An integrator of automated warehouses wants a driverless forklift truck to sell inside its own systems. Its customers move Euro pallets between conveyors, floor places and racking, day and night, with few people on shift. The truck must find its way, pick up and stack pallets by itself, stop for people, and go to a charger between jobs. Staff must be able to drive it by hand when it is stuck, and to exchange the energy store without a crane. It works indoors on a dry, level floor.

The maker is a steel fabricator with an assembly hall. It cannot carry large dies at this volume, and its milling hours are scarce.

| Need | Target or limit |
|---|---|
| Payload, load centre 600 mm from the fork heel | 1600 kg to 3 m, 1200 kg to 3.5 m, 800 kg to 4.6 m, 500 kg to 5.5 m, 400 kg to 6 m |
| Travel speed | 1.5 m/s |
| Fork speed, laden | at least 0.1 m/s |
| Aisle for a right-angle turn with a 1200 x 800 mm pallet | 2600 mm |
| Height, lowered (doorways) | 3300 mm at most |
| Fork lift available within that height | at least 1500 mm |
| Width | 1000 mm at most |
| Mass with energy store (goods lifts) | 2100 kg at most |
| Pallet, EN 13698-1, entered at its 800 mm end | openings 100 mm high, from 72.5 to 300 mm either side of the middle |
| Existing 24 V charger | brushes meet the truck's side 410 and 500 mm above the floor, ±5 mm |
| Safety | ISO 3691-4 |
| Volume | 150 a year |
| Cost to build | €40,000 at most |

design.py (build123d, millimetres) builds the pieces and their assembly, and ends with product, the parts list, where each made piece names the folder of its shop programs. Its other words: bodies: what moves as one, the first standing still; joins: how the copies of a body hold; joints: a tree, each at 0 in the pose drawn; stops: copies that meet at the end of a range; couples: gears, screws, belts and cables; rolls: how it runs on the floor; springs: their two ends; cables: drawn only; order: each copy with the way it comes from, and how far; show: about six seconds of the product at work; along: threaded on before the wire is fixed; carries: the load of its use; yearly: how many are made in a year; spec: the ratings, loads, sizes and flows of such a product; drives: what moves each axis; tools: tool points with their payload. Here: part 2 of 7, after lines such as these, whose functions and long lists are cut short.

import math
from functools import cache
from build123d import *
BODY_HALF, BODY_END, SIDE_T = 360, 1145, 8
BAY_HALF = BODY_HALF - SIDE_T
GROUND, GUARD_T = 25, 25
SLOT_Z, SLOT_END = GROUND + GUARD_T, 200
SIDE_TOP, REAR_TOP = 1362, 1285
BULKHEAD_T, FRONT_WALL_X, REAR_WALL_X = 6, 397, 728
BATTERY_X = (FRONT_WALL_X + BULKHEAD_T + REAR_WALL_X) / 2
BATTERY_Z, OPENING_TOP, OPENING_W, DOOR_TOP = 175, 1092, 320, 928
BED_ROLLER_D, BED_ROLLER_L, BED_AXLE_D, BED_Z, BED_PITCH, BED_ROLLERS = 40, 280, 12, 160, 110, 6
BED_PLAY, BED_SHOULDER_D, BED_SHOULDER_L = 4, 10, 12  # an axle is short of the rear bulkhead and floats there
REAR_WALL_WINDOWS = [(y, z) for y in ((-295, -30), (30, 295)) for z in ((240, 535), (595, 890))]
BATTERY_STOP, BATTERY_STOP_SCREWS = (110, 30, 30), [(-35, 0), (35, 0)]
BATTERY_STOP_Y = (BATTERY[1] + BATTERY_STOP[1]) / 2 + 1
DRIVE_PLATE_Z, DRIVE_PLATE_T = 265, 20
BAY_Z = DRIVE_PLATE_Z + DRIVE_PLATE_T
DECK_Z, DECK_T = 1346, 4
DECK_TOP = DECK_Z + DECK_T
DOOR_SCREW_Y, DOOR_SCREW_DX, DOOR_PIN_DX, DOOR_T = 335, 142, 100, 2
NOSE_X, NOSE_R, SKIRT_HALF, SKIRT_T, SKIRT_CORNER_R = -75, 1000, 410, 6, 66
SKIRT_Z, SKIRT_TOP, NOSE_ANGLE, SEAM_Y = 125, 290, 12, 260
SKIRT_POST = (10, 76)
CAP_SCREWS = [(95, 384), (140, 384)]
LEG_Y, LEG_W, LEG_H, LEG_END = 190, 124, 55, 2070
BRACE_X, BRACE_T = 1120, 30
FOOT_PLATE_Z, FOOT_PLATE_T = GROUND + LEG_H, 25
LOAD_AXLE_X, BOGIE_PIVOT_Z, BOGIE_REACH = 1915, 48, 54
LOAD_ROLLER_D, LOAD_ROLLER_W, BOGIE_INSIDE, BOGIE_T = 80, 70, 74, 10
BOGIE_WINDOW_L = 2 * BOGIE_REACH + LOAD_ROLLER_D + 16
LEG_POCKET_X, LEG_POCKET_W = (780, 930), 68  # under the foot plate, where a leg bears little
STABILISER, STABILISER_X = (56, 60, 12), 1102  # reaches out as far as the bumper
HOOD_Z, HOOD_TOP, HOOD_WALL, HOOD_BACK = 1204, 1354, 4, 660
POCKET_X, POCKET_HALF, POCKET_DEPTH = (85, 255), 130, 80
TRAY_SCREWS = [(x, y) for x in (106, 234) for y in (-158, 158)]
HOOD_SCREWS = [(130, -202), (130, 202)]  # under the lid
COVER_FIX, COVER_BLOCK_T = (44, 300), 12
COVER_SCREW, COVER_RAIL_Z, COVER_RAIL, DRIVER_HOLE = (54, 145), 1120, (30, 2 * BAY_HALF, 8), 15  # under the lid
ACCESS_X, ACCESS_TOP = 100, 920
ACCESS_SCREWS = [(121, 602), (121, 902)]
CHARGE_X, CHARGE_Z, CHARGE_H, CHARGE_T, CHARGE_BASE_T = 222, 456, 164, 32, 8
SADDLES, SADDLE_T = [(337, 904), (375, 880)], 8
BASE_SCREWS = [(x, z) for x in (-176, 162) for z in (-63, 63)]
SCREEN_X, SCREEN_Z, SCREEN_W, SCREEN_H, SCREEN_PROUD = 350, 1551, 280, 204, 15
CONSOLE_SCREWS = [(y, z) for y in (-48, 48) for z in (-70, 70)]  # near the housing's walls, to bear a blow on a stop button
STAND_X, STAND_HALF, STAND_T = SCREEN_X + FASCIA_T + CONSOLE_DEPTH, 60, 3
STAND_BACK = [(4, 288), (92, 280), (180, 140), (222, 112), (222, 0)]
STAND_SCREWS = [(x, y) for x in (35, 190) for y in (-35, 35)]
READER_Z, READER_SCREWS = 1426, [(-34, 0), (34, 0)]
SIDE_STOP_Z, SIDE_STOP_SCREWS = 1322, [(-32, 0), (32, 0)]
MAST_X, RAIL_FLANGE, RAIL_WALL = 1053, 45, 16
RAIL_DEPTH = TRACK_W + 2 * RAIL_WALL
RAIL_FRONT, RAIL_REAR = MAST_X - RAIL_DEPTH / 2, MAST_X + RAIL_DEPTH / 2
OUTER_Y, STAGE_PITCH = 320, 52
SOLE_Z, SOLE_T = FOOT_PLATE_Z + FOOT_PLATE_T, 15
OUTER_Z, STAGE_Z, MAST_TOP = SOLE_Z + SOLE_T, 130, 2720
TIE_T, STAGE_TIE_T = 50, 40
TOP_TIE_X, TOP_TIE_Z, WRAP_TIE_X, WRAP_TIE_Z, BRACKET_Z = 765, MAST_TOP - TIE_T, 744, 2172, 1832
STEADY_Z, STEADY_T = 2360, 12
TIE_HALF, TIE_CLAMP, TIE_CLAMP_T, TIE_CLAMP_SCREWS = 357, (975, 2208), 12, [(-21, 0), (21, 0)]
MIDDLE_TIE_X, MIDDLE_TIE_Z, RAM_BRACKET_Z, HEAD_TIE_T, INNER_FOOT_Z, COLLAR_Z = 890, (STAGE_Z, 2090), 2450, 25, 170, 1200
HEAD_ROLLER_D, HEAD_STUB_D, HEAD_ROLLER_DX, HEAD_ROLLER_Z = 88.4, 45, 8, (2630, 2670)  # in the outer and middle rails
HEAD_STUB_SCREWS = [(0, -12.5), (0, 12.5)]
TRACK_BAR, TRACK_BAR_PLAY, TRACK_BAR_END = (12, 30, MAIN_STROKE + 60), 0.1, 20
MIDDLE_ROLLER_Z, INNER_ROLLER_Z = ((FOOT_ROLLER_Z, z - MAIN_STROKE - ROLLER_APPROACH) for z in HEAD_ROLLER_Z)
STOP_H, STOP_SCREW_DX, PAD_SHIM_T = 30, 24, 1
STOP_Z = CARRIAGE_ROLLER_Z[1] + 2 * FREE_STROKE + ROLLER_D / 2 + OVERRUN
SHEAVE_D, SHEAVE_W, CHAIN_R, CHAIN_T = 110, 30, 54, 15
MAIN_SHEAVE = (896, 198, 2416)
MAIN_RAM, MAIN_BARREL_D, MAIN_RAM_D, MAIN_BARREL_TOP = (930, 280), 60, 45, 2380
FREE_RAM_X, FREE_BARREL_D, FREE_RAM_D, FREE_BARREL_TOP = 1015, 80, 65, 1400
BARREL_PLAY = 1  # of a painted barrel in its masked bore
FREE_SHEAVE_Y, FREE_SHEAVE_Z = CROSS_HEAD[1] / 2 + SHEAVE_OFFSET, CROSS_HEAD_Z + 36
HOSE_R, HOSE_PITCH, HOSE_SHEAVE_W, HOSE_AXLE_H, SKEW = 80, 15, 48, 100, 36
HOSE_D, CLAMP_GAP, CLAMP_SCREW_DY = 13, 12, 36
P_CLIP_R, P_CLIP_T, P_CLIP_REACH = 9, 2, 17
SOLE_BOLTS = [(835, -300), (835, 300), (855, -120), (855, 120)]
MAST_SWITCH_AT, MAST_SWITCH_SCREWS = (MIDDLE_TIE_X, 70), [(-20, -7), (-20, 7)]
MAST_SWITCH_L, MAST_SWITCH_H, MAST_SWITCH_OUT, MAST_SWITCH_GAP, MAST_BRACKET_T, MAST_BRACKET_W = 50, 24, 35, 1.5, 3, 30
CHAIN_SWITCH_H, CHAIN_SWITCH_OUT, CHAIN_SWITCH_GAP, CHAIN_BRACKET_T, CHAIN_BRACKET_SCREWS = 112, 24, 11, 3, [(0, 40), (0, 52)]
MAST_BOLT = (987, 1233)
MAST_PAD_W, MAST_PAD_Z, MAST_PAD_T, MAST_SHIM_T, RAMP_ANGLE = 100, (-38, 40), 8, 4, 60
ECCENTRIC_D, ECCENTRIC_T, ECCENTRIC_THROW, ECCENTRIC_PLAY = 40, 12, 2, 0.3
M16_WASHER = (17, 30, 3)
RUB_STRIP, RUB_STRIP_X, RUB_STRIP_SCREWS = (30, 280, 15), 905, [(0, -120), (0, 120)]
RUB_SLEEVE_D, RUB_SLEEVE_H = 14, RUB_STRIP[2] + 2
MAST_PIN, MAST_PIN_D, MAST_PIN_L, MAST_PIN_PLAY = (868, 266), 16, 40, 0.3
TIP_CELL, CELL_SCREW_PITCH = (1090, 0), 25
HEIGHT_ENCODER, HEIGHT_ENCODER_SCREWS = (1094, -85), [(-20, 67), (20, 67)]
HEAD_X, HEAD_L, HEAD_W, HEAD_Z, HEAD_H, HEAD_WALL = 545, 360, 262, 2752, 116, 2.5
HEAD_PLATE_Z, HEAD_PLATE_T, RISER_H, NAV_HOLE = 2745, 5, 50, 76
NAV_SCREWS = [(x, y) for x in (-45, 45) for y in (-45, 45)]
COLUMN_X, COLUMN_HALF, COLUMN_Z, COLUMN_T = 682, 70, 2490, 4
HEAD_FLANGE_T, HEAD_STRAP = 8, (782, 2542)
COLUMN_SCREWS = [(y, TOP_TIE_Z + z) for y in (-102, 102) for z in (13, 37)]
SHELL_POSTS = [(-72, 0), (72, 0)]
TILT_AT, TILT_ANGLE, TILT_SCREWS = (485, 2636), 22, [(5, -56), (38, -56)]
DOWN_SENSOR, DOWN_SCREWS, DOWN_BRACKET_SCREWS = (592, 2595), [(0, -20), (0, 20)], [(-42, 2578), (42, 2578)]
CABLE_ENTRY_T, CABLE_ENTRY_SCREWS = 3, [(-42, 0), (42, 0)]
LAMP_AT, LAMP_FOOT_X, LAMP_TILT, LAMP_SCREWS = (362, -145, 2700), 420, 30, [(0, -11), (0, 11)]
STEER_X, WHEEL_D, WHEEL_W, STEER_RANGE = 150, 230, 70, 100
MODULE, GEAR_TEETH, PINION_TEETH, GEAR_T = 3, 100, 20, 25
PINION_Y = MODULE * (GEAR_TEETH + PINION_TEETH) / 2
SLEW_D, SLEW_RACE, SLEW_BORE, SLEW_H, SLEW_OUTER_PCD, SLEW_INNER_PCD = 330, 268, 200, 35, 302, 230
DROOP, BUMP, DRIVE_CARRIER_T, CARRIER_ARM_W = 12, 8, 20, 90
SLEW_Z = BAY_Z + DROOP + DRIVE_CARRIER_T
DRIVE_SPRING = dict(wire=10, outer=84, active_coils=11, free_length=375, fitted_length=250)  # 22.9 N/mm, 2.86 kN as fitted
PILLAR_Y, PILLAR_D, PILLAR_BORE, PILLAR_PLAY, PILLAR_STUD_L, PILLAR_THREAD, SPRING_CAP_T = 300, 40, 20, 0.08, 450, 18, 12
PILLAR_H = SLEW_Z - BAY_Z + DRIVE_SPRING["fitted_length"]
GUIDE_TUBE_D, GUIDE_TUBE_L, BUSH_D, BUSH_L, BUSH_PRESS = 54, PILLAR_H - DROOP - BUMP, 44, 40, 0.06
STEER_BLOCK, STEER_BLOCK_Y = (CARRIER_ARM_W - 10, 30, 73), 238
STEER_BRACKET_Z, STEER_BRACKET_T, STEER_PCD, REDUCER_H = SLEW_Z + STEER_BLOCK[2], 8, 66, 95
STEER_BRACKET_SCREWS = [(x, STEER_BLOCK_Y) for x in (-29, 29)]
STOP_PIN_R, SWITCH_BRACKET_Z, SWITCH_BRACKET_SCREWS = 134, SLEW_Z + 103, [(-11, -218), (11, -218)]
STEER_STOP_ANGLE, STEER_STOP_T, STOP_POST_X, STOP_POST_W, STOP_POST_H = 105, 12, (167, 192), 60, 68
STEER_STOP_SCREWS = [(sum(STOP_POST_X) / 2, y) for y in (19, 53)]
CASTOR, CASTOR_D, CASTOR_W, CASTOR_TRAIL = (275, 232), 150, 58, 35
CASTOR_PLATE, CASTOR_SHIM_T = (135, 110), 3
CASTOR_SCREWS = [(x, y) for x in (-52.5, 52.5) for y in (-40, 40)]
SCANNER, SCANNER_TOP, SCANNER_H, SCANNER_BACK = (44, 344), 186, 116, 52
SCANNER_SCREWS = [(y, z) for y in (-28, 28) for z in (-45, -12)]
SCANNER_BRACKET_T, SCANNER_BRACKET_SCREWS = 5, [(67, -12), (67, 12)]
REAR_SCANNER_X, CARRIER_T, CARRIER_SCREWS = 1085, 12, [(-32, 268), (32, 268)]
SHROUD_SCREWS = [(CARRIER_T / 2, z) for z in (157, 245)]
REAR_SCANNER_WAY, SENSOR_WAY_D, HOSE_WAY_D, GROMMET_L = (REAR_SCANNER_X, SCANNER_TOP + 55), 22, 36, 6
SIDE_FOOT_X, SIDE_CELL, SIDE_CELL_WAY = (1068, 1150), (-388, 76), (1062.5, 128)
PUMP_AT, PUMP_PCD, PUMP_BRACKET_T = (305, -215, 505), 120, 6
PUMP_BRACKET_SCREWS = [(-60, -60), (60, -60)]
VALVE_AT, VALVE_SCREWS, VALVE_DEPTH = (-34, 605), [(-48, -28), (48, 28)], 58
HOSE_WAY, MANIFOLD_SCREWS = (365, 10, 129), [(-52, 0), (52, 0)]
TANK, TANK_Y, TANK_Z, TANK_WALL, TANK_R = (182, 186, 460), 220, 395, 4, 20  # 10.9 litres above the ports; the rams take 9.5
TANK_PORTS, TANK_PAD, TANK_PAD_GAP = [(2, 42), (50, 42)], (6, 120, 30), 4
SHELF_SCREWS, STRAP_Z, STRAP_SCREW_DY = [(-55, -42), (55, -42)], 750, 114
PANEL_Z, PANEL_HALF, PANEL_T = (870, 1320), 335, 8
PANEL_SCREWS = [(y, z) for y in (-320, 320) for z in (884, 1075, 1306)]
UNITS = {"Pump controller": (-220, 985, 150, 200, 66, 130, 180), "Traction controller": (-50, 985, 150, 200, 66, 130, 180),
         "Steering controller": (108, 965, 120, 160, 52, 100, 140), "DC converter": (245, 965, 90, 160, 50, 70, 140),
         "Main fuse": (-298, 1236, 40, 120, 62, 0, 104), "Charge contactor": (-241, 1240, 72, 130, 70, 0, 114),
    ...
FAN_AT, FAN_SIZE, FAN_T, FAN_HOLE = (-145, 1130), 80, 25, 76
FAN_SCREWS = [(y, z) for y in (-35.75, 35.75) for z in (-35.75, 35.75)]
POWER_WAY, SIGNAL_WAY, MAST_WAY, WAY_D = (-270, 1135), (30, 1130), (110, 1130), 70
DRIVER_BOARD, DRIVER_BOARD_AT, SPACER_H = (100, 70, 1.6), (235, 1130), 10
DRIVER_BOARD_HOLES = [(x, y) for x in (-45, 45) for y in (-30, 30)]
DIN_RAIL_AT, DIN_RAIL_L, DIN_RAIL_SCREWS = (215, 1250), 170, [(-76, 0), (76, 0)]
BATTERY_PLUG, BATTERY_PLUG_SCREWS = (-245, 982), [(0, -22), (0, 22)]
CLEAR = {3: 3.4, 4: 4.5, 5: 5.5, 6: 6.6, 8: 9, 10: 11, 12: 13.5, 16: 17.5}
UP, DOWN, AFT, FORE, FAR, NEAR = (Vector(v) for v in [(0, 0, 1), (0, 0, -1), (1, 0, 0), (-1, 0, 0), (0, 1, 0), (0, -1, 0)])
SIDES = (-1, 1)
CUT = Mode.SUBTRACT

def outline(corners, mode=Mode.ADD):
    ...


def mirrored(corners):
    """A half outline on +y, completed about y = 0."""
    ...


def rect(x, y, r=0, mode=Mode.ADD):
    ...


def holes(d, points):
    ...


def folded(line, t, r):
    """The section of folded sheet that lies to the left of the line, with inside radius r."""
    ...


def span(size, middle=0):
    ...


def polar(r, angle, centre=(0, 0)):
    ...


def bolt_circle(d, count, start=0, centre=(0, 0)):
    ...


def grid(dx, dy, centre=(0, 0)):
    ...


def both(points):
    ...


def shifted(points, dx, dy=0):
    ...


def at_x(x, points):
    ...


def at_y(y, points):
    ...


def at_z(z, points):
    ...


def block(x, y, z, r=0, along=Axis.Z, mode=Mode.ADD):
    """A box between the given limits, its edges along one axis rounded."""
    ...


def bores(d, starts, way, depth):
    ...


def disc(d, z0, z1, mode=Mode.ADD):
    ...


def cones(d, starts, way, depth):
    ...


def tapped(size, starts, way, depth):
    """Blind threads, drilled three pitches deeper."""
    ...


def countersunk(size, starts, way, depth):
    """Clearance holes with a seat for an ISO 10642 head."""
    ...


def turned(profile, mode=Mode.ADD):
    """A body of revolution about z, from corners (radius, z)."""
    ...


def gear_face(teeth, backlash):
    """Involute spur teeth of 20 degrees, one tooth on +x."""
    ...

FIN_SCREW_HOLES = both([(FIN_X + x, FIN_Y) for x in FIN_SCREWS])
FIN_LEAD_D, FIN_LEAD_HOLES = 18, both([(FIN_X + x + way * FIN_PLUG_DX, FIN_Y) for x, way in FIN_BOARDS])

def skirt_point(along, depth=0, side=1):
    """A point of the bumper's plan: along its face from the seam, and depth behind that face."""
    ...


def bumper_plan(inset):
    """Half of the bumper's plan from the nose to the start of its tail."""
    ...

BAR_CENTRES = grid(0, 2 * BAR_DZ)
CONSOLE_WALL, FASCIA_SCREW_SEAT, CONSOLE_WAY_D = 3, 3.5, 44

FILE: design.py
def make_stand_front():
    t, height = STAND_BACK[0]
    with BuildPart() as part:
        with BuildSketch(Plane.YZ):
            rect(span(2 * (STAND_HALF - STAND_T)), (0, height))
            holes(CONSOLE_WAY_D, [(0, SCREEN_Z - DECK_TOP)])
            holes(14, [(0, READER_Z - DECK_TOP)])
            holes(4, shifted(CONSOLE_SCREWS, 0, SCREEN_Z - DECK_TOP) + shifted(READER_SCREWS, 0, READER_Z - DECK_TOP))
        extrude(amount=t)
    return part.part


def make_stand_back():
    with BuildPart() as part:
        with BuildSketch(Plane.XZ):
            folded(STAND_BACK[:0:-1] + shifted(STAND_BACK[:1], 0.3), STAND_T, STAND_T)
        extrude(amount=STAND_HALF - STAND_T, both=True)
    return part.part


STAND_WAY_X = 110


def make_stand_foot():
    with BuildPart() as part:
        with BuildSketch():
            rect((STAND_BACK[0][0], STAND_BACK[-1][0] - STAND_T), span(2 * (STAND_HALF - STAND_T)))
            holes(50, [(STAND_WAY_X, 0)])
            holes(8, STAND_SCREWS)
        extrude(amount=8)
    return part.part


# ================================================================ sensor head
TILT = Location(Plane((TILT_AT[0], 0, TILT_AT[1]), x_dir=(math.sin(math.radians(TILT_ANGLE)), 0, math.cos(math.radians(TILT_ANGLE))),
                      z_dir=(-math.cos(math.radians(TILT_ANGLE)), 0, math.sin(math.radians(TILT_ANGLE)))))
TILT_HOLES = [((p := (TILT * Pos(u, 0, w)).position).X, p.Z) for u, w in TILT_SCREWS]
HEAD_FLANGE_X, COLUMN_INSIDE = TOP_TIE_X - HEAD_FLANGE_T, COLUMN_HALF - COLUMN_T
SHELL_POST_H = HEAD_Z + HEAD_H - HEAD_WALL - HEAD_PLATE_Z - HEAD_PLATE_T
HEAD_WAY, COLUMN_WAY_Z = (105, 30), 2690


def make_head_plate():
    lamp = (LAMP_FOOT_X - HEAD_X, LAMP_AT[1])
    with BuildPart() as part:
        with BuildSketch():
            RectangleRounded(HEAD_L - 8, HEAD_W - 8, 108)
            rect((lamp[0] - 18, lamp[0] + 30), (lamp[1] - 22, 0), 12)
            holes(CLEAR[6], shifted(LAMP_SCREWS, *lamp))
            holes(CLEAR[5], SHELL_POSTS)
            holes(SENSOR_WAY_D, [HEAD_WAY])
        extrude(amount=HEAD_PLATE_T)
    return part.part


def make_head_cheek():
    arm_x, arm_z, heel = 520, 2603, HEAD_STRAP[0] + 15
    corners = [(arm_x, HEAD_PLATE_Z, 0), (arm_x, arm_z, 10), (arm_x + 42, arm_z, 10), (arm_x + 85, COLUMN_WAY_Z, 20),
               (COLUMN_X, COLUMN_WAY_Z, 10), (COLUMN_X, COLUMN_Z, 0),
               (heel - 35, HEAD_STRAP[1] - 18, 0), (heel, HEAD_STRAP[1] - 18, 4), (heel, TOP_TIE_Z - 60, 10),
               (HEAD_FLANGE_X, TOP_TIE_Z - 15, 0), (HEAD_FLANGE_X, HEAD_PLATE_Z, 0)]
    with BuildPart() as part:
        with BuildSketch(Plane.XZ):
            outline([(x - COLUMN_X, z - COLUMN_Z, r) for x, z, r in corners])
            holes(CLEAR[5], shifted(TILT_HOLES, -COLUMN_X, -COLUMN_Z))
            holes(4, shifted([HEAD_STRAP], -COLUMN_X, -COLUMN_Z))
        extrude(amount=COLUMN_T / 2, both=True)
    return part.part


def make_column_front():
    with BuildPart() as part:
        with BuildSketch(Plane.YZ):
            rect(span(2 * COLUMN_INSIDE), (0, HEAD_PLATE_Z - COLUMN_Z))
            holes(56, [(0, COLUMN_WAY_Z - COLUMN_Z)])
            holes(4, shifted(DOWN_BRACKET_SCREWS, 0, -COLUMN_Z) + shifted(CABLE_ENTRY_SCREWS, 0, COLUMN_WAY_Z - COLUMN_Z))
        extrude(amount=COLUMN_T)
    return part.part


def make_head_flange():
    with BuildPart() as part:
        with BuildSketch(Plane.YZ):
            rect(span(240), (-4, HEAD_PLATE_Z - TOP_TIE_Z), 8)
            holes(CLEAR[8], shifted(COLUMN_SCREWS, 0, -TOP_TIE_Z))
        extrude(amount=HEAD_FLANGE_T)
    return part.part


def make_scanner_riser():
    """Lifts the navigation scanner's optics through the shell"""
    t, half, foot = 4, 68, 104
    with BuildPart() as part:
        with BuildSketch(Plane.YZ):
            folded([(-foot, 0), (-half, 0), (-half, RISER_H - t), (half, RISER_H - t), (half, 0), (foot, 0)], t, t)
        extrude(amount=56, both=True)
        bores(4, at_z(RISER_H, NAV_SCREWS), DOWN, t)
    return part.part


SHELL_POST_D, SHELL_POST_THREAD = 12, 12


def make_shell_post():
    with BuildPart() as part:
        disc(SHELL_POST_D, 0, SHELL_POST_H)
        chamfer(part.edges().filter_by(GeomType.CIRCLE), 0.5)
        tapped(5, [(0, 0, 0)], UP, SHELL_POST_THREAD)
        tapped(5, [(0, 0, SHELL_POST_H)], DOWN, SHELL_POST_THREAD)
    return part.part


def make_sensor_bracket():
    t, reach = 3, COLUMN_X - DOWN_SENSOR[0]
    with BuildPart() as part:
        with BuildSketch(Plane.XZ):
            folded([(-22, 0), (reach - t, 0), (reach - t, -28)], t, t)
        extrude(amount=54, both=True)
        bores(CLEAR[4], at_z(0, DOWN_SCREWS), UP, t)
        bores(18, [(0, 0, 0)], UP, t)
        bores(CLEAR[4], at_x(reach, shifted(DOWN_BRACKET_SCREWS, 0, -DOWN_SENSOR[1])), FORE, t)
    return part.part


def make_head_strap():
    t, low = 3, -26
    with BuildPart() as part:
        with BuildSketch(Plane.YZ):
            folded([(-COLUMN_HALF - t, 14), (-COLUMN_HALF - t, low), (COLUMN_HALF + t, low), (COLUMN_HALF + t, 14)], t, t)
        extrude(amount=14, both=True)
        bores(CLEAR[4], [(0, -COLUMN_HALF - t, 0)], FAR, 2 * (COLUMN_HALF + t))
    return part.part


# ================================================================ chassis weldment
def side_plate(side):
    with BuildPart() as part:
        with BuildSketch(Plane.XZ):
            outline([(SLOT_END, SLOT_Z), (FRONT_WALL_X, SLOT_Z), (FRONT_WALL_X, GROUND), (BODY_END, GROUND, 5), (BODY_END, REAR_TOP, 20),
                     (HOOD_BACK + 42, REAR_TOP, 15),
                     (HOOD_BACK + 10, SIDE_TOP, 15), (FRONT_WALL_X, SIDE_TOP), (0, SIDE_TOP - 14, 30), (0, BAY_Z), (SLOT_END, BAY_Z)])
            rect(span(OPENING_W, BATTERY_X), (BATTERY_Z, OPENING_TOP), 4, CUT)
            with Locations(MAST_BOLT):
                SlotCenterToCenter(4 * ECCENTRIC_THROW, ECCENTRIC_D + ECCENTRIC_PLAY, rotation=90, mode=CUT)
            if side < 0:
                outline([(ACCESS_X + 15, 625, 8), (ACCESS_X + 72, 625, 8), (ACCESS_X + 122, 880, 8), (ACCESS_X + 15, 880, 8)], CUT)
                holes(5, ACCESS_SCREWS)
                holes(CLEAR[5], SADDLES)
                holes(6, shifted(BASE_SCREWS, CHARGE_X, CHARGE_Z))
                holes(32, shifted(BAR_CENTRES, CHARGE_X, CHARGE_Z))
                holes(SENSOR_WAY_D, [SIDE_CELL_WAY])
            else:
                holes(8, shifted(CARRIER_SCREWS, REAR_SCANNER_X))
                holes(SENSOR_WAY_D, [REAR_SCANNER_WAY])
        extrude(amount=SIDE_T / 2, both=True)
    return part.part


def make_near_side_plate():
    return side_plate(-1)


def make_far_side_plate():
    return side_plate(1)


BED_AXLES = [(BED_PITCH * (k - (BED_ROLLERS - 1) / 2), BED_Z) for k in range(BED_ROLLERS)]
STRAP_SCREWS = grid(2 * STRAP_SCREW_DY, 0, (TANK_Y, STRAP_Z))


def make_front_bulkhead():
    """Parts the drive bay from the battery"""
    with BuildPart() as part:
        with BuildSketch(Plane.YZ):
            rect(span(2 * BAY_HALF), (GROUND, DECK_Z))
            rect(span(560), (1195, 1295), 30, CUT)  # the electrical panel closes it
            for side in SIDES:
                rect(span(240, side * 190), (55, 120), 20, CUT)
            holes(WAY_D, [POWER_WAY, SIGNAL_WAY])
            holes(FAN_HOLE, [FAN_AT])
            holes(HOSE_WAY_D, [HOSE_WAY[1:]])
            holes(CLEAR[8], BED_AXLES)
            holes(6, shifted(PUMP_BRACKET_SCREWS, *PUMP_AT[1:]) + shifted(VALVE_SCREWS, *VALVE_AT) + shifted(SHELF_SCREWS, TANK_Y, TANK_Z)
                  + PANEL_SCREWS)
            holes(6, STRAP_SCREWS)
        extrude(amount=BULKHEAD_T)
    return part.part


def make_rear_bulkhead():
    """Parts the battery from the mast"""
    with BuildPart() as part:
        with BuildSketch(Plane.YZ):
            rect(span(2 * BAY_HALF), (GROUND, REAR_TOP))
            for y, z in REAR_WALL_WINDOWS:
                rect(y, z, 40, CUT)
            holes(WAY_D, [MAST_WAY])
            holes(HOSE_WAY_D, [HOSE_WAY[1:]])
            holes(BED_SHOULDER_D + 0.5, BED_AXLES)
            holes(6, shifted(MANIFOLD_SCREWS, *HOSE_WAY[1:]) + shifted(BATTERY_PLUG_SCREWS, *BATTERY_PLUG))
        extrude(amount=BULKHEAD_T)
    return part.part


SCANNER_PLACES = [Pos(SCANNER[0], side * SCANNER[1], SCANNER_TOP) * Rot(0, 0, -side * 45) for side in SIDES]
SCANNER_BRACKET_HOLES = [tuple((place * Pos(*p)).position)[:2] for place in SCANNER_PLACES for p in SCANNER_BRACKET_SCREWS]
SLEW_OUTER_SCREWS, SLEW_INNER_SCREWS = bolt_circle(SLEW_OUTER_PCD, 8, 22.5), bolt_circle(SLEW_INNER_PCD, 8, 22.5)
# From the steering axis toward the stop pin at each end of its way; the front stop is the rear one upside down.
STEER_STOPS = [Pos(STEER_X, 0, 0) * Rot(0, 0, side * STEER_STOP_ANGLE - 90) * Rot(90 - 90 * side, 0, 0) for side in SIDES]
STEER_STOP_HOLES = [tuple((place * Pos(*p)).position)[:2] for place in STEER_STOPS for p in STEER_STOP_SCREWS]
CASTOR_HOLES = both(shifted(CASTOR_SCREWS, *CASTOR))
DRIVE_HOLE, SCANNER_WAYS = SLEW_RACE + 10, both([(SCANNER[0] + 40, SCANNER[1] - 16)])
DRIVE_OPENING, PILLARS = (340, 300), both([(0, PILLAR_Y)])


def make_drive_plate():
    """Carries the drive's guide pillars, the castors and the front scanners"""
    with BuildPart() as part:
        with BuildSketch():
            outline(mirrored(bumper_plan(SKIRT_T + 1) + [(SLOT_END, BODY_HALF + 20), (SLOT_END, BAY_HALF), (FRONT_WALL_X, BAY_HALF)]))
            for side in SIDES:
                notch = mirrored([(0, SKIRT_POST[1] / 2 + 0.5), (SKIRT_T + SKIRT_POST[0], SKIRT_POST[1] / 2 + 0.5)])
                outline([skirt_point(along, depth, side) for depth, along in notch], CUT)
            rect(span(DRIVE_OPENING[0], STEER_X), span(DRIVE_OPENING[1]), 60, CUT)
            holes(HOSE_WAY_D, [HOSE_WAY[:2]])
            holes(SENSOR_WAY_D, SCANNER_WAYS)
            holes(16, shifted(PILLARS, STEER_X))
            holes(10, CASTOR_HOLES)
            holes(8, both(CAP_SCREWS))
            holes(6, both([COVER_FIX]))
        extrude(amount=DRIVE_PLATE_T)
        countersunk(5, at_z(DRIVE_PLATE_T, SCANNER_BRACKET_HOLES), DOWN, DRIVE_PLATE_T)
    return part.part


def make_scanner_guard():
    """The rim under the scanner slot; it is open where the wheels swing."""
    rim = BAY_HALF - 6
    with BuildPart() as part:
        with BuildSketch():
            outline([*(half := bumper_plan(0)
                       + [(FRONT_WALL_X, BODY_HALF + 12), (FRONT_WALL_X, rim), (STEER_X + 8, rim, 70), (STEER_X + 8, 150, 15),
                          (8, 150, 100)]),
                     *[(x, -y, *r) for x, y, *r in half[:0:-1]]])
        extrude(amount=GUARD_T)
    return part.part


GUARD_POST_D = 25


def make_guard_post():
    with BuildPart() as part:
        disc(GUARD_POST_D, 0, DRIVE_PLATE_Z - SLOT_Z)
    return part.part


BATTERY_BAY, BATTERY_FLOOR_T, GUIDE = REAR_WALL_X - FRONT_WALL_X - BULKHEAD_T, 8, (10, 560, 30)
DOOR_PINS = grid(2 * DOOR_PIN_DX, 2 * DOOR_SCREW_Y)


def make_battery_floor():
    """The battery rolls in from the side, on rollers that stand through its windows"""
    with BuildPart() as part:
        with BuildSketch():
            Rectangle(BATTERY_BAY, 2 * BAY_HALF)
            for y, _ in BED_AXLES:
                rect(span(BED_ROLLER_L + 6), span(BED_ROLLER_D + 4, y), 4, CUT)
            holes(9, DOOR_PINS)
            holes(10, both(shifted(BATTERY_STOP_SCREWS, 0, BATTERY_STOP_Y)))
        extrude(amount=BATTERY_FLOOR_T)
    return part.part


def make_battery_guide():
    """A ramp at each end leads the battery in"""
    t, length, height = GUIDE
    ramp = t / 2 * math.tan(math.radians(RAMP_ANGLE))
    with BuildPart() as part:
        with BuildSketch():
            outline(mirrored([(-t / 2, length / 2 - ramp), (t / 2, length / 2 + ramp)]))
        extrude(amount=height / 2, both=True)
    return part.part


def make_battery_stop():
    """Holds the battery on its rollers; the one on the side where it comes out is unscrewed"""
    length, width, height = BATTERY_STOP
    with BuildPart() as part:
        block(span(length), span(width), (0, height))
        bores(CLEAR[10], at_z(0, BATTERY_STOP_SCREWS), UP, height)
    return part.part


def make_panel_lug():
    with BuildPart() as part:
        with BuildSketch():
            outline(mirrored([(-12, 14, 6), (BATTERY_BAY / 2 - DOOR_SCREW_DX, 14)]))
            holes(6, [(0, 0)])
        extrude(amount=-8)
    return part.part


def make_cover_rail():
    """Ties the side plates' front edges and takes the front cover's screws"""
    with BuildPart() as part:
        block(span(COVER_RAIL[0]), span(COVER_RAIL[1]), (-COVER_RAIL[2], 0))
        bores(6, at_z(0, both([(0, COVER_SCREW[1])])), DOWN, COVER_RAIL[2])
    return part.part


def make_deck():
    """Lies under the hood and carries the screen and the fins"""
    with BuildPart() as part:
        with BuildSketch():
            rect((62, HOOD_BACK - 10), span(2 * BAY_HALF))
            rect(POCKET_X, span(2 * POCKET_HALF), 4, CUT)
            holes(4, TRAY_SCREWS + HOOD_SCREWS)
            holes(CLEAR[6], FIN_SCREW_HOLES)
            holes(FIN_LEAD_D, FIN_LEAD_HOLES)
            holes(CLEAR[8], shifted(STAND_SCREWS, STAND_X))
            holes(50, [(STAND_X + STAND_WAY_X, 0)])
        extrude(amount=DECK_T)
    return part.part


LEG_X = REAR_WALL_X + BULKHEAD_T


def make_foot_plate():
    """Ties the legs to the side plates and carries the mast"""
    with BuildPart() as part:
        with BuildSketch():
            rect((LEG_X, BODY_END), span(2 * BAY_HALF))
            rect((900, 1030), span(200), 30, CUT)
            rect((752, 800), span(200), 20, CUT)
            holes(16, SOLE_BOLTS)
            holes(MAST_PIN_D, both([MAST_PIN]))
            holes(32, both([MAIN_RAM]))  # the main cylinders' screws come out through these
            holes(6, shifted(HEIGHT_ENCODER_SCREWS, *HEIGHT_ENCODER))
        extrude(amount=FOOT_PLATE_T)
    return part.part


BOGIE_PIN_D, LEG_WINDOW, SET_SCREW_Y = 20, BOGIE_INSIDE + 2 * BOGIE_T + 2, 55


def make_leg():
    """About the bogie's pivot."""
    nose, low = LEG_END - LOAD_AXLE_X, GROUND - BOGIE_PIVOT_Z
    with BuildPart() as part:
        with BuildSketch(Plane.XY.offset(low)):
            outline(mirrored([(LEG_X - LOAD_AXLE_X, LEG_W / 2), (nose - 45, LEG_W / 2, 30), (nose, 28, 20)]))
            rect(span(BOGIE_WINDOW_L), span(LEG_WINDOW), 8, CUT)
            rect([x - LOAD_AXLE_X for x in LEG_POCKET_X], span(LEG_POCKET_W), 25, CUT)
        extrude(amount=LEG_H)
        bores(BOGIE_PIN_D, [(0, -LEG_W / 2, 0)], FAR, LEG_W)
        bores(6, [(0, SET_SCREW_Y, 0)], UP, LEG_H)
    return part.part


LEG_BRACE_L = BAY_HALF - LEG_Y - LEG_W / 2


def make_leg_brace():
    """With the leg tie it makes a cross beam under the foot plate, where the legs leave it"""
    with BuildPart() as part:
        Box(BRACE_T, LEG_BRACE_L, LEG_H)
    return part.part


def make_leg_tie():
    with BuildPart() as part:
        Box(BRACE_T, 2 * LEG_Y - LEG_W, LEG_H)
    return part.part


def make_side_foot():
    width, (y, z) = 40, SIDE_CELL
    with BuildPart() as part:
        with BuildSketch(Plane.XZ):
            length = SIDE_FOOT_X[1] - SIDE_FOOT_X[0]
            outline([(0, GROUND), (length - 14, GROUND), (length, GROUND + 16), (length, z + 22, 6), (0, z + 22)])
        extrude(amount=width)
        tapped(3, at_x(0, grid(0, CELL_SCREW_PITCH, (y + BODY_HALF, z))), AFT, 7)
    return part.part


def make_stabiliser_pad():
    """Runs clear of the floor under each side of the mast. A truck that leans lands on it, at twice the wheels' half track."""
    length, width, height = STABILISER
    with BuildPart() as part:
        with BuildSketch(Plane.XZ):
            sole, top = (length - height) / 2, (length + height) / 2
            outline([(-sole, -height / 2), (sole, -height / 2), (top, height / 2), (-top, height / 2)])
        extrude(amount=width / 2, both=True)
    return part.part


SHROUD_HALF, SHROUD_DEPTH, SHROUD_T, SHROUD_R = 60, 126, 3, 30


def make_rear_scanner_guard():
    with BuildPart() as part:
        with BuildSketch():
            outline([(-SHROUD_HALF - 30, 0), (SHROUD_HALF, 0), (SHROUD_HALF, SHROUD_DEPTH, SHROUD_R),
                     (-SHROUD_HALF, SHROUD_DEPTH, SHROUD_R)])
        extrude(amount=GUARD_T)
    return part.part


def make_scanner_carrier():
    """The rear scanner comes off with it, from outside. From the side plate's corner the scanner sees under the raised forks
    and across the whole width of the load
    """
    half = SHROUD_HALF - SHROUD_T
    with BuildPart() as part:
        block((-half, half), (0, CARRIER_T), (SKIRT_Z, SKIRT_TOP - 2 * SHROUD_T), 3, Axis.Y)
        countersunk(5, at_y(0, shifted(SCANNER_SCREWS, 0, SCANNER_TOP)), FAR, CARRIER_T)
        bores(CLEAR[8], at_y(0, CARRIER_SCREWS), FAR, CARRIER_T)
        bores(SENSOR_WAY_D + 12, [(0, 0, REAR_SCANNER_WAY[1])], FAR, CARRIER_T)
        for way in SIDES:
            tapped(5, at_x(way * half, SHROUD_SCREWS), FORE * way, 10)
    return part.part


def make_scanner_shroud():
    half, depth, t = SHROUD_HALF - SHROUD_T, SHROUD_DEPTH - SHROUD_T, SHROUD_T
    with BuildPart() as part:
        with BuildSketch(Plane.XY.offset(SKIRT_Z)):
            folded([(-half, 0), (-half, depth), (half, depth), (half, 0)], t, SHROUD_R - t)
        extrude(amount=SKIRT_TOP - SKIRT_Z)
        bores(CLEAR[5], at_x(-SHROUD_HALF, SHROUD_SCREWS), AFT, 2 * SHROUD_HALF)
    return part.part


def make_shroud_cap():
    half, depth, r = SHROUD_HALF - SHROUD_T, SHROUD_DEPTH - SHROUD_T, SHROUD_R - SHROUD_T
    with BuildPart() as part:
        with BuildSketch():
            outline([(-half, 0), (half, 0), (half, depth, r), (-half, depth, r)])
        extrude(amount=-SHROUD_T)
    return part.part

def make_mast_pad():
    """The ramp on its top leads the mast's lug in; a shim then fills the gap"""
    (low, high), half = MAST_PAD_Z, MAST_PAD_T / 2
    rise = half * math.tan(math.radians(RAMP_ANGLE))
    with BuildPart() as part:
        with BuildSketch(Plane.YZ):
            outline([(-half, low), (half, low), (half, high + rise), (-half, high - rise)])
        extrude(amount=MAST_PAD_W / 2, both=True)
        bores(CLEAR[16] + 2 * ECCENTRIC_THROW, [(0, -half, 0)], FAR, MAST_PAD_T)
    return part.part


def make_mast_eccentric():
    """A hard washer under a mast bolt's head; it spreads the preload over the pad (115 MPa). Turned by its peg hole in the side
    plate's upright slot, it sets the mast plumb, and the slot's flank then backs up the joint's friction
    """
    with BuildPart() as part:
        disc(ECCENTRIC_D, 0, ECCENTRIC_T)
        chamfer(part.edges().filter_by(GeomType.CIRCLE), 0.5)
        bores(M16_WASHER[0], [(0, ECCENTRIC_THROW, 0)], UP, ECCENTRIC_T)
        bores(3.5, [(0, -15, 0)], UP, ECCENTRIC_T)
    return part.part


# ================================================================ load wheel bogies
AXLE_D, AXLE_END_D, AXLE_PRESS = 20, 16, 0.04
AXLE_CENTRES = grid(2 * BOGIE_REACH, 0, (0, LOAD_ROLLER_D / 2 - BOGIE_PIVOT_Z))


def make_bogie_plate():
    with BuildPart() as part:
        with BuildSketch(Plane.XZ):
            end = BOGIE_REACH + 20
            outline([(-end, -27, 14), (end, -27, 14), (end, 12, 14), (0, 24, 60), (-end, 12, 14)])
            holes(BOGIE_PIN_D, [(0, 0)])
            holes(AXLE_END_D, AXLE_CENTRES)
        extrude(amount=BOGIE_T / 2, both=True)
    return part.part


def make_roller_axle():
    """Its ends are pressed into the bogie plates."""
    end, seat, shoulder, tip = (AXLE_END_D + AXLE_PRESS) / 2, AXLE_D / 2, BOGIE_INSIDE / 2, BOGIE_INSIDE / 2 + BOGIE_T
    with BuildPart() as part:
        turned(mirrored([(0, tip), (end - 0.6, tip), (end, tip - 0.6), (end, shoulder), (seat - 0.5, shoulder), (seat, shoulder - 0.5)]))
    return part.part


PIN_GROOVE_D, PIN_GROOVE_W, BOGIE_PLAY = 18, 7, 0.06


def make_bogie_pin():
    """The bogie rocks on it; a set screw bears in its groove."""
    with BuildPart() as part:
        disc(BOGIE_PIN_D - BOGIE_PLAY, -LEG_W / 2, LEG_W / 2)
        chamfer(part.edges().filter_by(GeomType.CIRCLE), 1)
        low, high = span(PIN_GROOVE_W, SET_SCREW_Y)
        turned([(PIN_GROOVE_D / 2, low), (BOGIE_PIN_D, low), (BOGIE_PIN_D, high), (PIN_GROOVE_D / 2, high)], CUT)
    return part.part


def make_castor_shim():
    """The castors are unsprung corners of the truck's base; the shims are picked to level it."""
    with BuildPart() as part:
        with BuildSketch():
            RectangleRounded(*CASTOR_PLATE, 10)
            holes(CLEAR[10], CASTOR_SCREWS)
        extrude(amount=CASTOR_SHIM_T)
    return part.part


# ================================================================ drive suspension
def make_drive_carrier():
    """Carries the drive and its steering, and slides on two pillars. Its springs and its weight keep 6.7 kN on the tyre, and 6.2 kN
    when it comes down on the drive plate, after 8 mm of wear in a hollow of 4 mm. The brake needs 5.4 kN.
    """
    (inner, outer), face = STOP_POST_X, STOP_PIN_D / 2
    with BuildPart() as part:
        with BuildSketch() as plan:
            Circle(SLEW_D / 2 + 8)
            SlotCenterToCenter(2 * PILLAR_Y, CARRIER_ARM_W, rotation=90)
            fillet([v for v in plan.vertices() if 1 < abs(v.Y) < PILLAR_Y - 1], 50)
            for place in STEER_STOPS:
                seat = [(inner - 20, face), (outer, face), (outer, face + STOP_POST_W), (inner - 20, face + STOP_POST_W)]
                outline(shifted([tuple((place * Pos(*p)).position)[:2] for p in seat], -STEER_X))
            holes(DRIVE_HOLE, [(0, 0)])
            holes(GUIDE_TUBE_D + 0.3, PILLARS)
            holes(10, SLEW_OUTER_SCREWS + shifted(STEER_STOP_HOLES, -STEER_X))
            holes(6, SWITCH_BRACKET_SCREWS)
        extrude(amount=-DRIVE_CARRIER_T)
    return part.part


def make_guide_tube():
    """Is welded into the carrier, and then honed through for its two bushes; a spring stands round it."""
    with BuildPart() as part:
        disc(GUIDE_TUBE_D, *span(GUIDE_TUBE_L))
        disc(BUSH_D, *span(GUIDE_TUBE_L), CUT)
    return part.part


def make_guide_pillar():
    """Finds its place in its bushes, and is then clamped to the drive plate by the stud that runs through it."""
    with BuildPart() as part:
        disc(PILLAR_D - PILLAR_PLAY, 0, PILLAR_H)
        chamfer(part.edges().filter_by(GeomType.CIRCLE), 0.5)
        disc(PILLAR_BORE, 0, PILLAR_H, CUT)
    return part.part


def make_spring_cap():
    """Its nut draws it down the stud from the spring's free length onto the pillar. The guide tube meets it at full bump."""
    with BuildPart() as part:
        disc(DRIVE_SPRING["outer"], 0, SPRING_CAP_T)
        disc(CLEAR[16], 0, SPRING_CAP_T, CUT)
    return part.part


def coil_spring(wire, outer, fitted_length, **_):
    return ring(outer - 2 * wire, outer, fitted_length)


def make_drive_spring():
    return coil_spring(**DRIVE_SPRING)


# ================================================================ steering
BACKLASH, PINION_T, PINION_BORE, KEY_W, KEYWAY_TO, STOP_PIN_D = 0.15, 26, 20, 6, 12.8, 12


def make_steering_gear():
    with BuildPart() as part:
        extrude(gear_face(GEAR_TEETH, BACKLASH), GEAR_T)
        disc(SLEW_BORE, 0, GEAR_T, CUT)
        bores(CLEAR[10], at_z(0, SLEW_INNER_SCREWS), UP, GEAR_T)
        bores(STOP_PIN_D, [(0, -STOP_PIN_R, 0)], UP, GEAR_T)
    return part.part


def make_steering_pinion():
    with BuildPart() as part:
        extrude(gear_face(PINION_TEETH, BACKLASH), PINION_T)
        disc(PINION_BORE, 0, PINION_T, CUT)
        cones(PINION_BORE + 1, [(0, 0, PINION_T)], DOWN, PINION_BORE / 2 + 0.5)
        block((0, KEYWAY_TO), span(KEY_W), (0, PINION_T), mode=CUT)  # DIN 6885 keyway
    return part.part


REDUCER_PILOT, BRACKET_HOLE = 50, 12.5


def make_steering_block():
    length, width, height = STEER_BLOCK
    with BuildPart() as part:
        block(span(length), span(width), (0, height))
        tapped(10, at_z(height, shifted(STEER_BRACKET_SCREWS, 0, -STEER_BLOCK_Y)), DOWN, 20)
    return part.part


def make_steering_bracket():
    with BuildPart() as part:
        with BuildSketch():
            rect(span(CARRIER_ARM_W), (-CARRIER_ARM_W / 2, STEER_BLOCK_Y + STEER_BLOCK[1] / 2 - PINION_Y), 6)
            holes(REDUCER_PILOT + 0.2, [(0, 0)])
            holes(CLEAR[6], bolt_circle(STEER_PCD, 4, 45))
            holes(BRACKET_HOLE, shifted(STEER_BRACKET_SCREWS, 0, -PINION_Y))  # wide, to set the backlash
        extrude(amount=STEER_BRACKET_T)
    return part.part


def make_steering_stop_post():
    with BuildPart() as part:
        with BuildSketch():
            rect(STOP_POST_X, (STOP_PIN_D / 2, STOP_PIN_D / 2 + STOP_POST_W))
            holes(CLEAR[10], STEER_STOP_SCREWS)
        extrude(amount=STOP_POST_H / 2, both=True)
    return part.part


def make_steering_stop():
    """Reaches over the gear's teeth; the stop pin meets its long edge squarely."""
    (inner, outer), face, tip = STOP_POST_X, STOP_PIN_D / 2, STOP_PIN_R - 7
    with BuildPart() as part:
        with BuildSketch():
            outline([(tip, face, 2), (outer, face, 2), (outer, face + STOP_POST_W, 2), (inner, face + STOP_POST_W, 6), (tip, face + 16, 6)])
            holes(CLEAR[10], STEER_STOP_SCREWS)
        extrude(amount=STEER_STOP_T / 2, both=True)
    return part.part


def make_switch_bracket():
    t, rise = 3, SWITCH_BRACKET_Z - SLEW_Z
    with BuildPart() as part:
        with BuildSketch(Plane.YZ):
            folded([(-98, 0), (-56, 0), (-56, rise), (18, rise)], t, t)
        extrude(amount=22, both=True)
        bores(12.5, [(0, 0, rise)], UP, t)
        bores(CLEAR[6], at_z(0, shifted(SWITCH_BRACKET_SCREWS, 0, STOP_PIN_R)), UP, t)
    return part.part


def make_scanner_bracket():
    t, top = SCANNER_BRACKET_T, DRIVE_PLATE_Z - SCANNER_TOP
    with BuildPart() as part:
        with BuildSketch(Plane.XZ):
            folded([(104, top), (SCANNER_BACK, top), (SCANNER_BACK, -56)], t, t)
        extrude(amount=40, both=True)
        bores(CLEAR[5], at_x(SCANNER_BACK, SCANNER_SCREWS), AFT, t)
        bores(5, at_z(top, SCANNER_BRACKET_SCREWS), DOWN, t)
    return part.part


# ================================================================ hydraulic and electrical carriers
def make_pump_bracket():
    t, wall = PUMP_BRACKET_T, FRONT_WALL_X - PUMP_AT[0]
    with BuildPart() as part:
        with BuildSketch(Plane.XZ):
            folded([(wall, -85), (wall, 0), (-70, 0)], t, 9)
        extrude(amount=76, both=True)
        bores(96, [(0, 0, 0)], DOWN, t)
        bores(CLEAR[8], at_z(0, bolt_circle(PUMP_PCD, 4, 45)), DOWN, t)
        bores(CLEAR[6], at_x(wall, PUMP_BRACKET_SCREWS), FORE, t)
    return part.part


def make_tank_shelf():
    t = 4
    with BuildPart() as part:
        with BuildSketch(Plane.XZ):
            folded([(0, -62), (0, 0), (-150, 0)], t, t)
        extrude(amount=78, both=True)
        bores(CLEAR[6], at_x(0, SHELF_SCREWS), FORE, t)
    return part.part


def tank_body(depth=0):
    with BuildPart() as part:
        block(span(TANK[0] - 2 * depth), span(TANK[1] - 2 * depth), (depth, TANK[2] - depth))
        fillet(part.edges(), TANK_R - depth)
    return part.part


FILLER_D, TANK_PORT_D, TANK_STEM_D, SEAL_FLANGE, SEAL_BEAD = 25, 30, 24, 3, 2


def make_oil_tank():
    with BuildPart() as part:
        add(tank_body())
        add(tank_body(TANK_WALL), mode=CUT)
        bores(FILLER_D, [(0, 0, TANK[2])], DOWN, 2 * TANK_WALL)
        bores(TANK_PORT_D, at_y(-TANK[1] / 2, TANK_PORTS), FAR, 2 * TANK_WALL)
    return part.part


STRAP_T = 2


def make_tank_strap():
    t, depth, half, end = STRAP_T, TANK[0] + TANK_PAD_GAP, TANK[1] / 2 + 2, STRAP_SCREW_DY + 12
    with BuildPart() as part:
        with BuildSketch():
            folded([(0, -end), (0, -half), (-depth, -half), (-depth, half), (0, half), (0, end)], t, (t, TANK_R, TANK_R, t))
        extrude(amount=15, both=True)
        bores(7.5, at_x(0, grid(2 * STRAP_SCREW_DY, 0)), FORE, t)
    return part.part


UNIT_SCREWS = [p for y, z, _, _, _, across_pitch, up_pitch in UNITS.values() for p in grid(across_pitch, up_pitch, (y, z))]


def make_electrical_panel():
    """Thick aluminium carries the controllers' heat into the bulkhead.

    The fan draws air in through the gaps round the front cover and blows it out into the open recess above the battery.
    """
    with BuildPart() as part:
        with BuildSketch(Plane.YZ):
            rect(span(2 * PANEL_HALF), PANEL_Z, 8)
            holes(WAY_D, [POWER_WAY, SIGNAL_WAY])
            holes(FAN_HOLE, [FAN_AT])
            holes(7, PANEL_SCREWS)
            holes(5, UNIT_SCREWS + shifted(DIN_RAIL_SCREWS, *DIN_RAIL_AT))
            holes(4, shifted(FAN_SCREWS, *FAN_AT))
            holes(3, shifted(DRIVER_BOARD_HOLES, *DRIVER_BOARD_AT))
        extrude(amount=PANEL_T)
    return part.part


def make_lamp_driver_board():
    length, width, t = DRIVER_BOARD
    with BuildPart() as part:
        block(span(length), span(width), (0, t), 2)
        bores(3.2, at_z(0, DRIVER_BOARD_HOLES), UP, t)
    return part.part


# ================================================================ mast rails and ties
SPIGOT_D, SPIGOT_L, SPIGOT_PLAY = 25, 15, 0.1


def rail(foot, rollers=(), screws=(), threads=()):
    """A channel that opens toward -y, with the back of its web at y = 0. Each frame is pressed straight after welding;
    its tracks are masked from the coat and greased."""
    with BuildPart() as part:
        with BuildSketch():
            rect(span(RAIL_DEPTH), (-RAIL_FLANGE, 0))
            rect(span(RAIL_DEPTH - 2 * RAIL_WALL), (-RAIL_FLANGE, -RAIL_WALL), mode=CUT)
        extrude(amount=MAST_TOP - foot)
        for z in rollers:
            bores(SPIGOT_D, [(0, 0, z - foot)], NEAR, RAIL_WALL)
        countersunk(10, at_y(0, shifted(screws, 0, -foot)), NEAR, RAIL_WALL)
        for x, z in threads:
            bores(5, [(x, 0, z - foot)], NEAR, RAIL_WALL)
    return part.part


def head_stub_screws(stage):
    return shifted(HEAD_STUB_SCREWS, 0, HEAD_ROLLER_Z[stage])


def make_outer_rail():
    return rail(OUTER_Z, screws=head_stub_screws(0), threads=shifted(SIDE_STOP_SCREWS, 0, SIDE_STOP_Z))


def make_middle_rail():
    return rail(STAGE_Z, MIDDLE_ROLLER_Z, head_stub_screws(1))


def make_inner_rail():
    return rail(STAGE_Z, INNER_ROLLER_Z, grid(2 * STOP_SCREW_DX, 0, (0, STOP_Z + STOP_H / 2)))


def make_track_bar():
    """Is welded along the back of a moving rail, and leans on the head roller of the rail outside it. The guide base from the foot
    roller is then 1940 with the rated load at 3 m and 440 at full height: 5.4 kN on a roller at most (460 MPa)
    """
    with BuildPart() as part:
        Box(*TRACK_BAR)
    return part.part


def wraparound_tie(front, bar):
    """Plan of a tie that wraps round the moving stages and is welded to the outer rails' webs."""
    half = [(front, 302, 6), (front + 80, TIE_HALF, 10), (RAIL_FRONT + 50, TIE_HALF, 10), (RAIL_REAR, OUTER_Y + 12),
            (RAIL_REAR, OUTER_Y), (front + bar + 70, OUTER_Y, 20), (front + bar, 262, 20)]
    outline(mirrored(half))


def make_top_tie():
    with BuildPart() as part:
        with BuildSketch():
            wraparound_tie(TOP_TIE_X, 36)
        extrude(amount=TIE_T)
        tapped(8, at_x(TOP_TIE_X, shifted(COLUMN_SCREWS, 0, -TOP_TIE_Z)), AFT, 16)
    return part.part


def make_wrap_tie():
    with BuildPart() as part:
        with BuildSketch():
            wraparound_tie(WRAP_TIE_X, 36)
        extrude(amount=TIE_T)
        tapped(6, [(RISER[0] + P_CLIP_REACH, OUTER_Y, TIE_T / 2)], FAR, 12)
        for side in SIDES:
            tapped(6, at_y(side * TIE_HALF, shifted(TIE_CLAMP_SCREWS, TIE_CLAMP[0], TIE_CLAMP[1] - WRAP_TIE_Z)), NEAR * side, 12)
    return part.part


def skewed(along, out=0):
    """A point in plan from the middle stage's skewed sheaves: along their plane toward the rails, and out along their axis."""
    return polar(out, 90 - SKEW, polar(along, -SKEW, MAIN_SHEAVE[:2]))


RELIEF_D = 10  # where a plasma-cut corner meets a rail
CLAMP_SEAT = skewed(CLAMP_GAP / 2 - HOSE_R)
CLAMP_HOLES = [polar(side * CLAMP_SCREW_DY, 90 - SKEW, CLAMP_SEAT) for side in SIDES]
# The head's leads climb the far side in two P-clips, one on the cylinder bracket and one inside the wrap tie.
RISER_ALONG = CLAMP_GAP / 2 - HOSE_R - P_CLIP_R
RISER_OUT = (OUTER_Y - P_CLIP_R - skewed(RISER_ALONG)[1]) / math.cos(math.radians(SKEW))
RISER = skewed(RISER_ALONG, RISER_OUT)
MAIN_ANCHORS = [skewed(way * CHAIN_R) for way in SIDES]
FREE_ANCHORS = [(FREE_RAM_X + way * CHAIN_R, FREE_SHEAVE_Y) for way in SIDES]


def make_cylinder_bracket():
    """Steadies a main cylinder, anchors its chain and carries the hose clamp."""
    with BuildPart() as part:
        with BuildSketch():
            outline([(*polar(-46, 90 - SKEW, CLAMP_SEAT), 5), (835, 190, 10), (882, 190, 10), (919, 241), (952, 241), (976, 276),
                     (RAIL_FRONT, 276),
                     (RAIL_FRONT, OUTER_Y), (MAST_X + 12, OUTER_Y), (MAST_X + 12, OUTER_Y + 18, 8),
                     (*polar(120, 90 - SKEW, CLAMP_SEAT), 30)])
            holes(MAIN_BARREL_D + BARREL_PLAY, [MAIN_RAM])
            holes(CLEAR[16], MAIN_ANCHORS[:1])
            holes(RELIEF_D, [(RAIL_FRONT, OUTER_Y)])
        extrude(amount=TIE_T / 2, both=True)
        tapped(6, at_z(0, CLAMP_HOLES + [polar(RISER_OUT - P_CLIP_REACH, 90 - SKEW, CLAMP_SEAT)]), Vector(polar(1, -SKEW)), 12)
        for side in SIDES:  # the near bracket lies upside down
            tapped(4, at_z(side * TIE_T / 2, [skewed(x - CHAIN_R, y) for x, y in CHAIN_BRACKET_SCREWS]), DOWN * side, 8)
    return part.part


def make_chain_switch_bracket():
    """Holds a switch that sees a main chain only while it is taut."""
    t, out = CHAIN_BRACKET_T, CHAIN_SWITCH_OUT
    with BuildPart() as part:
        with BuildSketch(Plane.YZ):
            folded([(out, CHAIN_SWITCH_H + 14), (out, 0), (CHAIN_BRACKET_SCREWS[-1][1] + 7, 0)], t, t)
        extrude(amount=12, both=True)
        bores(12.5, [(0, out, CHAIN_SWITCH_H)], FAR, t)
        bores(CLEAR[4], at_z(0, CHAIN_BRACKET_SCREWS), UP, t)
    return part.part


def make_mast_switch_bracket():
    """Holds a switch that the middle stage's foot slides past: it opens as the mast extends. Two nuts set its gap"""
    t, out = MAST_BRACKET_T, MAST_SWITCH_OUT
    with BuildPart() as part:
        with BuildSketch(Plane.XZ):
            folded([(-out, MAST_SWITCH_H + 14), (-out, 0), (MAST_SWITCH_SCREWS[0][0] + 8, 0)], t, t)
        extrude(amount=MAST_BRACKET_W / 2, both=True)
        bores(12.5, [(-out, 0, MAST_SWITCH_H)], AFT, t)
        bores(CLEAR[4], at_z(0, MAST_SWITCH_SCREWS), UP, t)
    return part.part


def make_mast_sole():
    with BuildPart() as part:
        with BuildSketch():
            outline(mirrored([(808, 338, 10), (RAIL_REAR + 14, 338, 10), (RAIL_REAR + 14, 222, 10), (900, 222, 30)]))
            holes(CLEAR[16], SOLE_BOLTS)
            holes(4, shifted(MAST_SWITCH_SCREWS, *MAST_SWITCH_AT))
            # A hole and a slot on two pins square the forks to the legs.
            near, far = both([MAST_PIN])
            holes(MAST_PIN_D + MAST_PIN_PLAY, [near])
            with Locations(far):
                SlotCenterToCenter(4, MAST_PIN_D + MAST_PIN_PLAY, rotation=90, mode=CUT)
        extrude(amount=SOLE_T)
        countersunk(12, at_z(0, both([MAIN_RAM])), UP, SOLE_T)
    return part.part


MAST_LUG_T = BAY_HALF - MAST_PAD_T - MAST_SHIM_T - OUTER_Y


def make_mast_lug():
    with BuildPart() as part:
        with BuildSketch(Plane.XZ):
            rect((-30, 100), span(64), 8)
            holes(16, [(0, 0)])
        extrude(amount=MAST_LUG_T / 2, both=True)
    return part.part


def make_steady_lug():
    """Its bolt bears on the top of a main cylinder and takes up the barrel's play."""
    with BuildPart() as part:
        with BuildSketch(Plane.XZ):
            rect((-18, RAIL_FRONT + 25 - MAIN_RAM[0]), span(36), 5)
            holes(12, [(0, 0)])
        extrude(amount=STEADY_T / 2, both=True)
    return part.part


# The arms of the middle stage's ties pass between the main cylinders and the chains.
TIE_OUTSIDE = [(MIDDLE_TIE_X, 190, 8), (922, 236, 6), (955, 236), (975, 265), (RAIL_FRONT, 265)]
TIE_INSIDE = [(RAIL_FRONT, 226), (958, 199), (935, 199, 8), (918, 181, 8)]


def make_middle_tie():
    with BuildPart() as part:
        with BuildSketch():
            outline(mirrored(TIE_OUTSIDE + TIE_INSIDE))
        extrude(amount=STAGE_TIE_T)
        tapped(8, at_z(STAGE_TIE_T, shifted(RUB_STRIP_SCREWS, RUB_STRIP_X)), DOWN, 14)
    return part.part


def make_rub_strip():
    """Keeps the free lift's lines off the middle tie's edge as they pass it."""
    length, width, height = RUB_STRIP
    with BuildPart() as part:
        block(span(length), span(width), (0, height))
        bores(RUB_SLEEVE_D + 1, at_z(0, RUB_STRIP_SCREWS), UP, height)
    return part.part


def make_rub_strip_sleeve():
    """Takes a screw's preload off the plastic."""
    with BuildPart() as part:
        disc(RUB_SLEEVE_D, 0, RUB_SLEEVE_H)
        disc(20, RUB_STRIP[2], RUB_SLEEVE_H)
        disc(8.4, 0, RUB_SLEEVE_H, CUT)
    return part.part


def make_middle_foot():
    """The inner stage comes down on its wide bar"""
    with BuildPart() as part:
        with BuildSketch():
            outline(mirrored(TIE_OUTSIDE + TIE_INSIDE + [(918, 140, 8), (940, 125, 10)]))
        extrude(amount=STAGE_TIE_T)
    return part.part
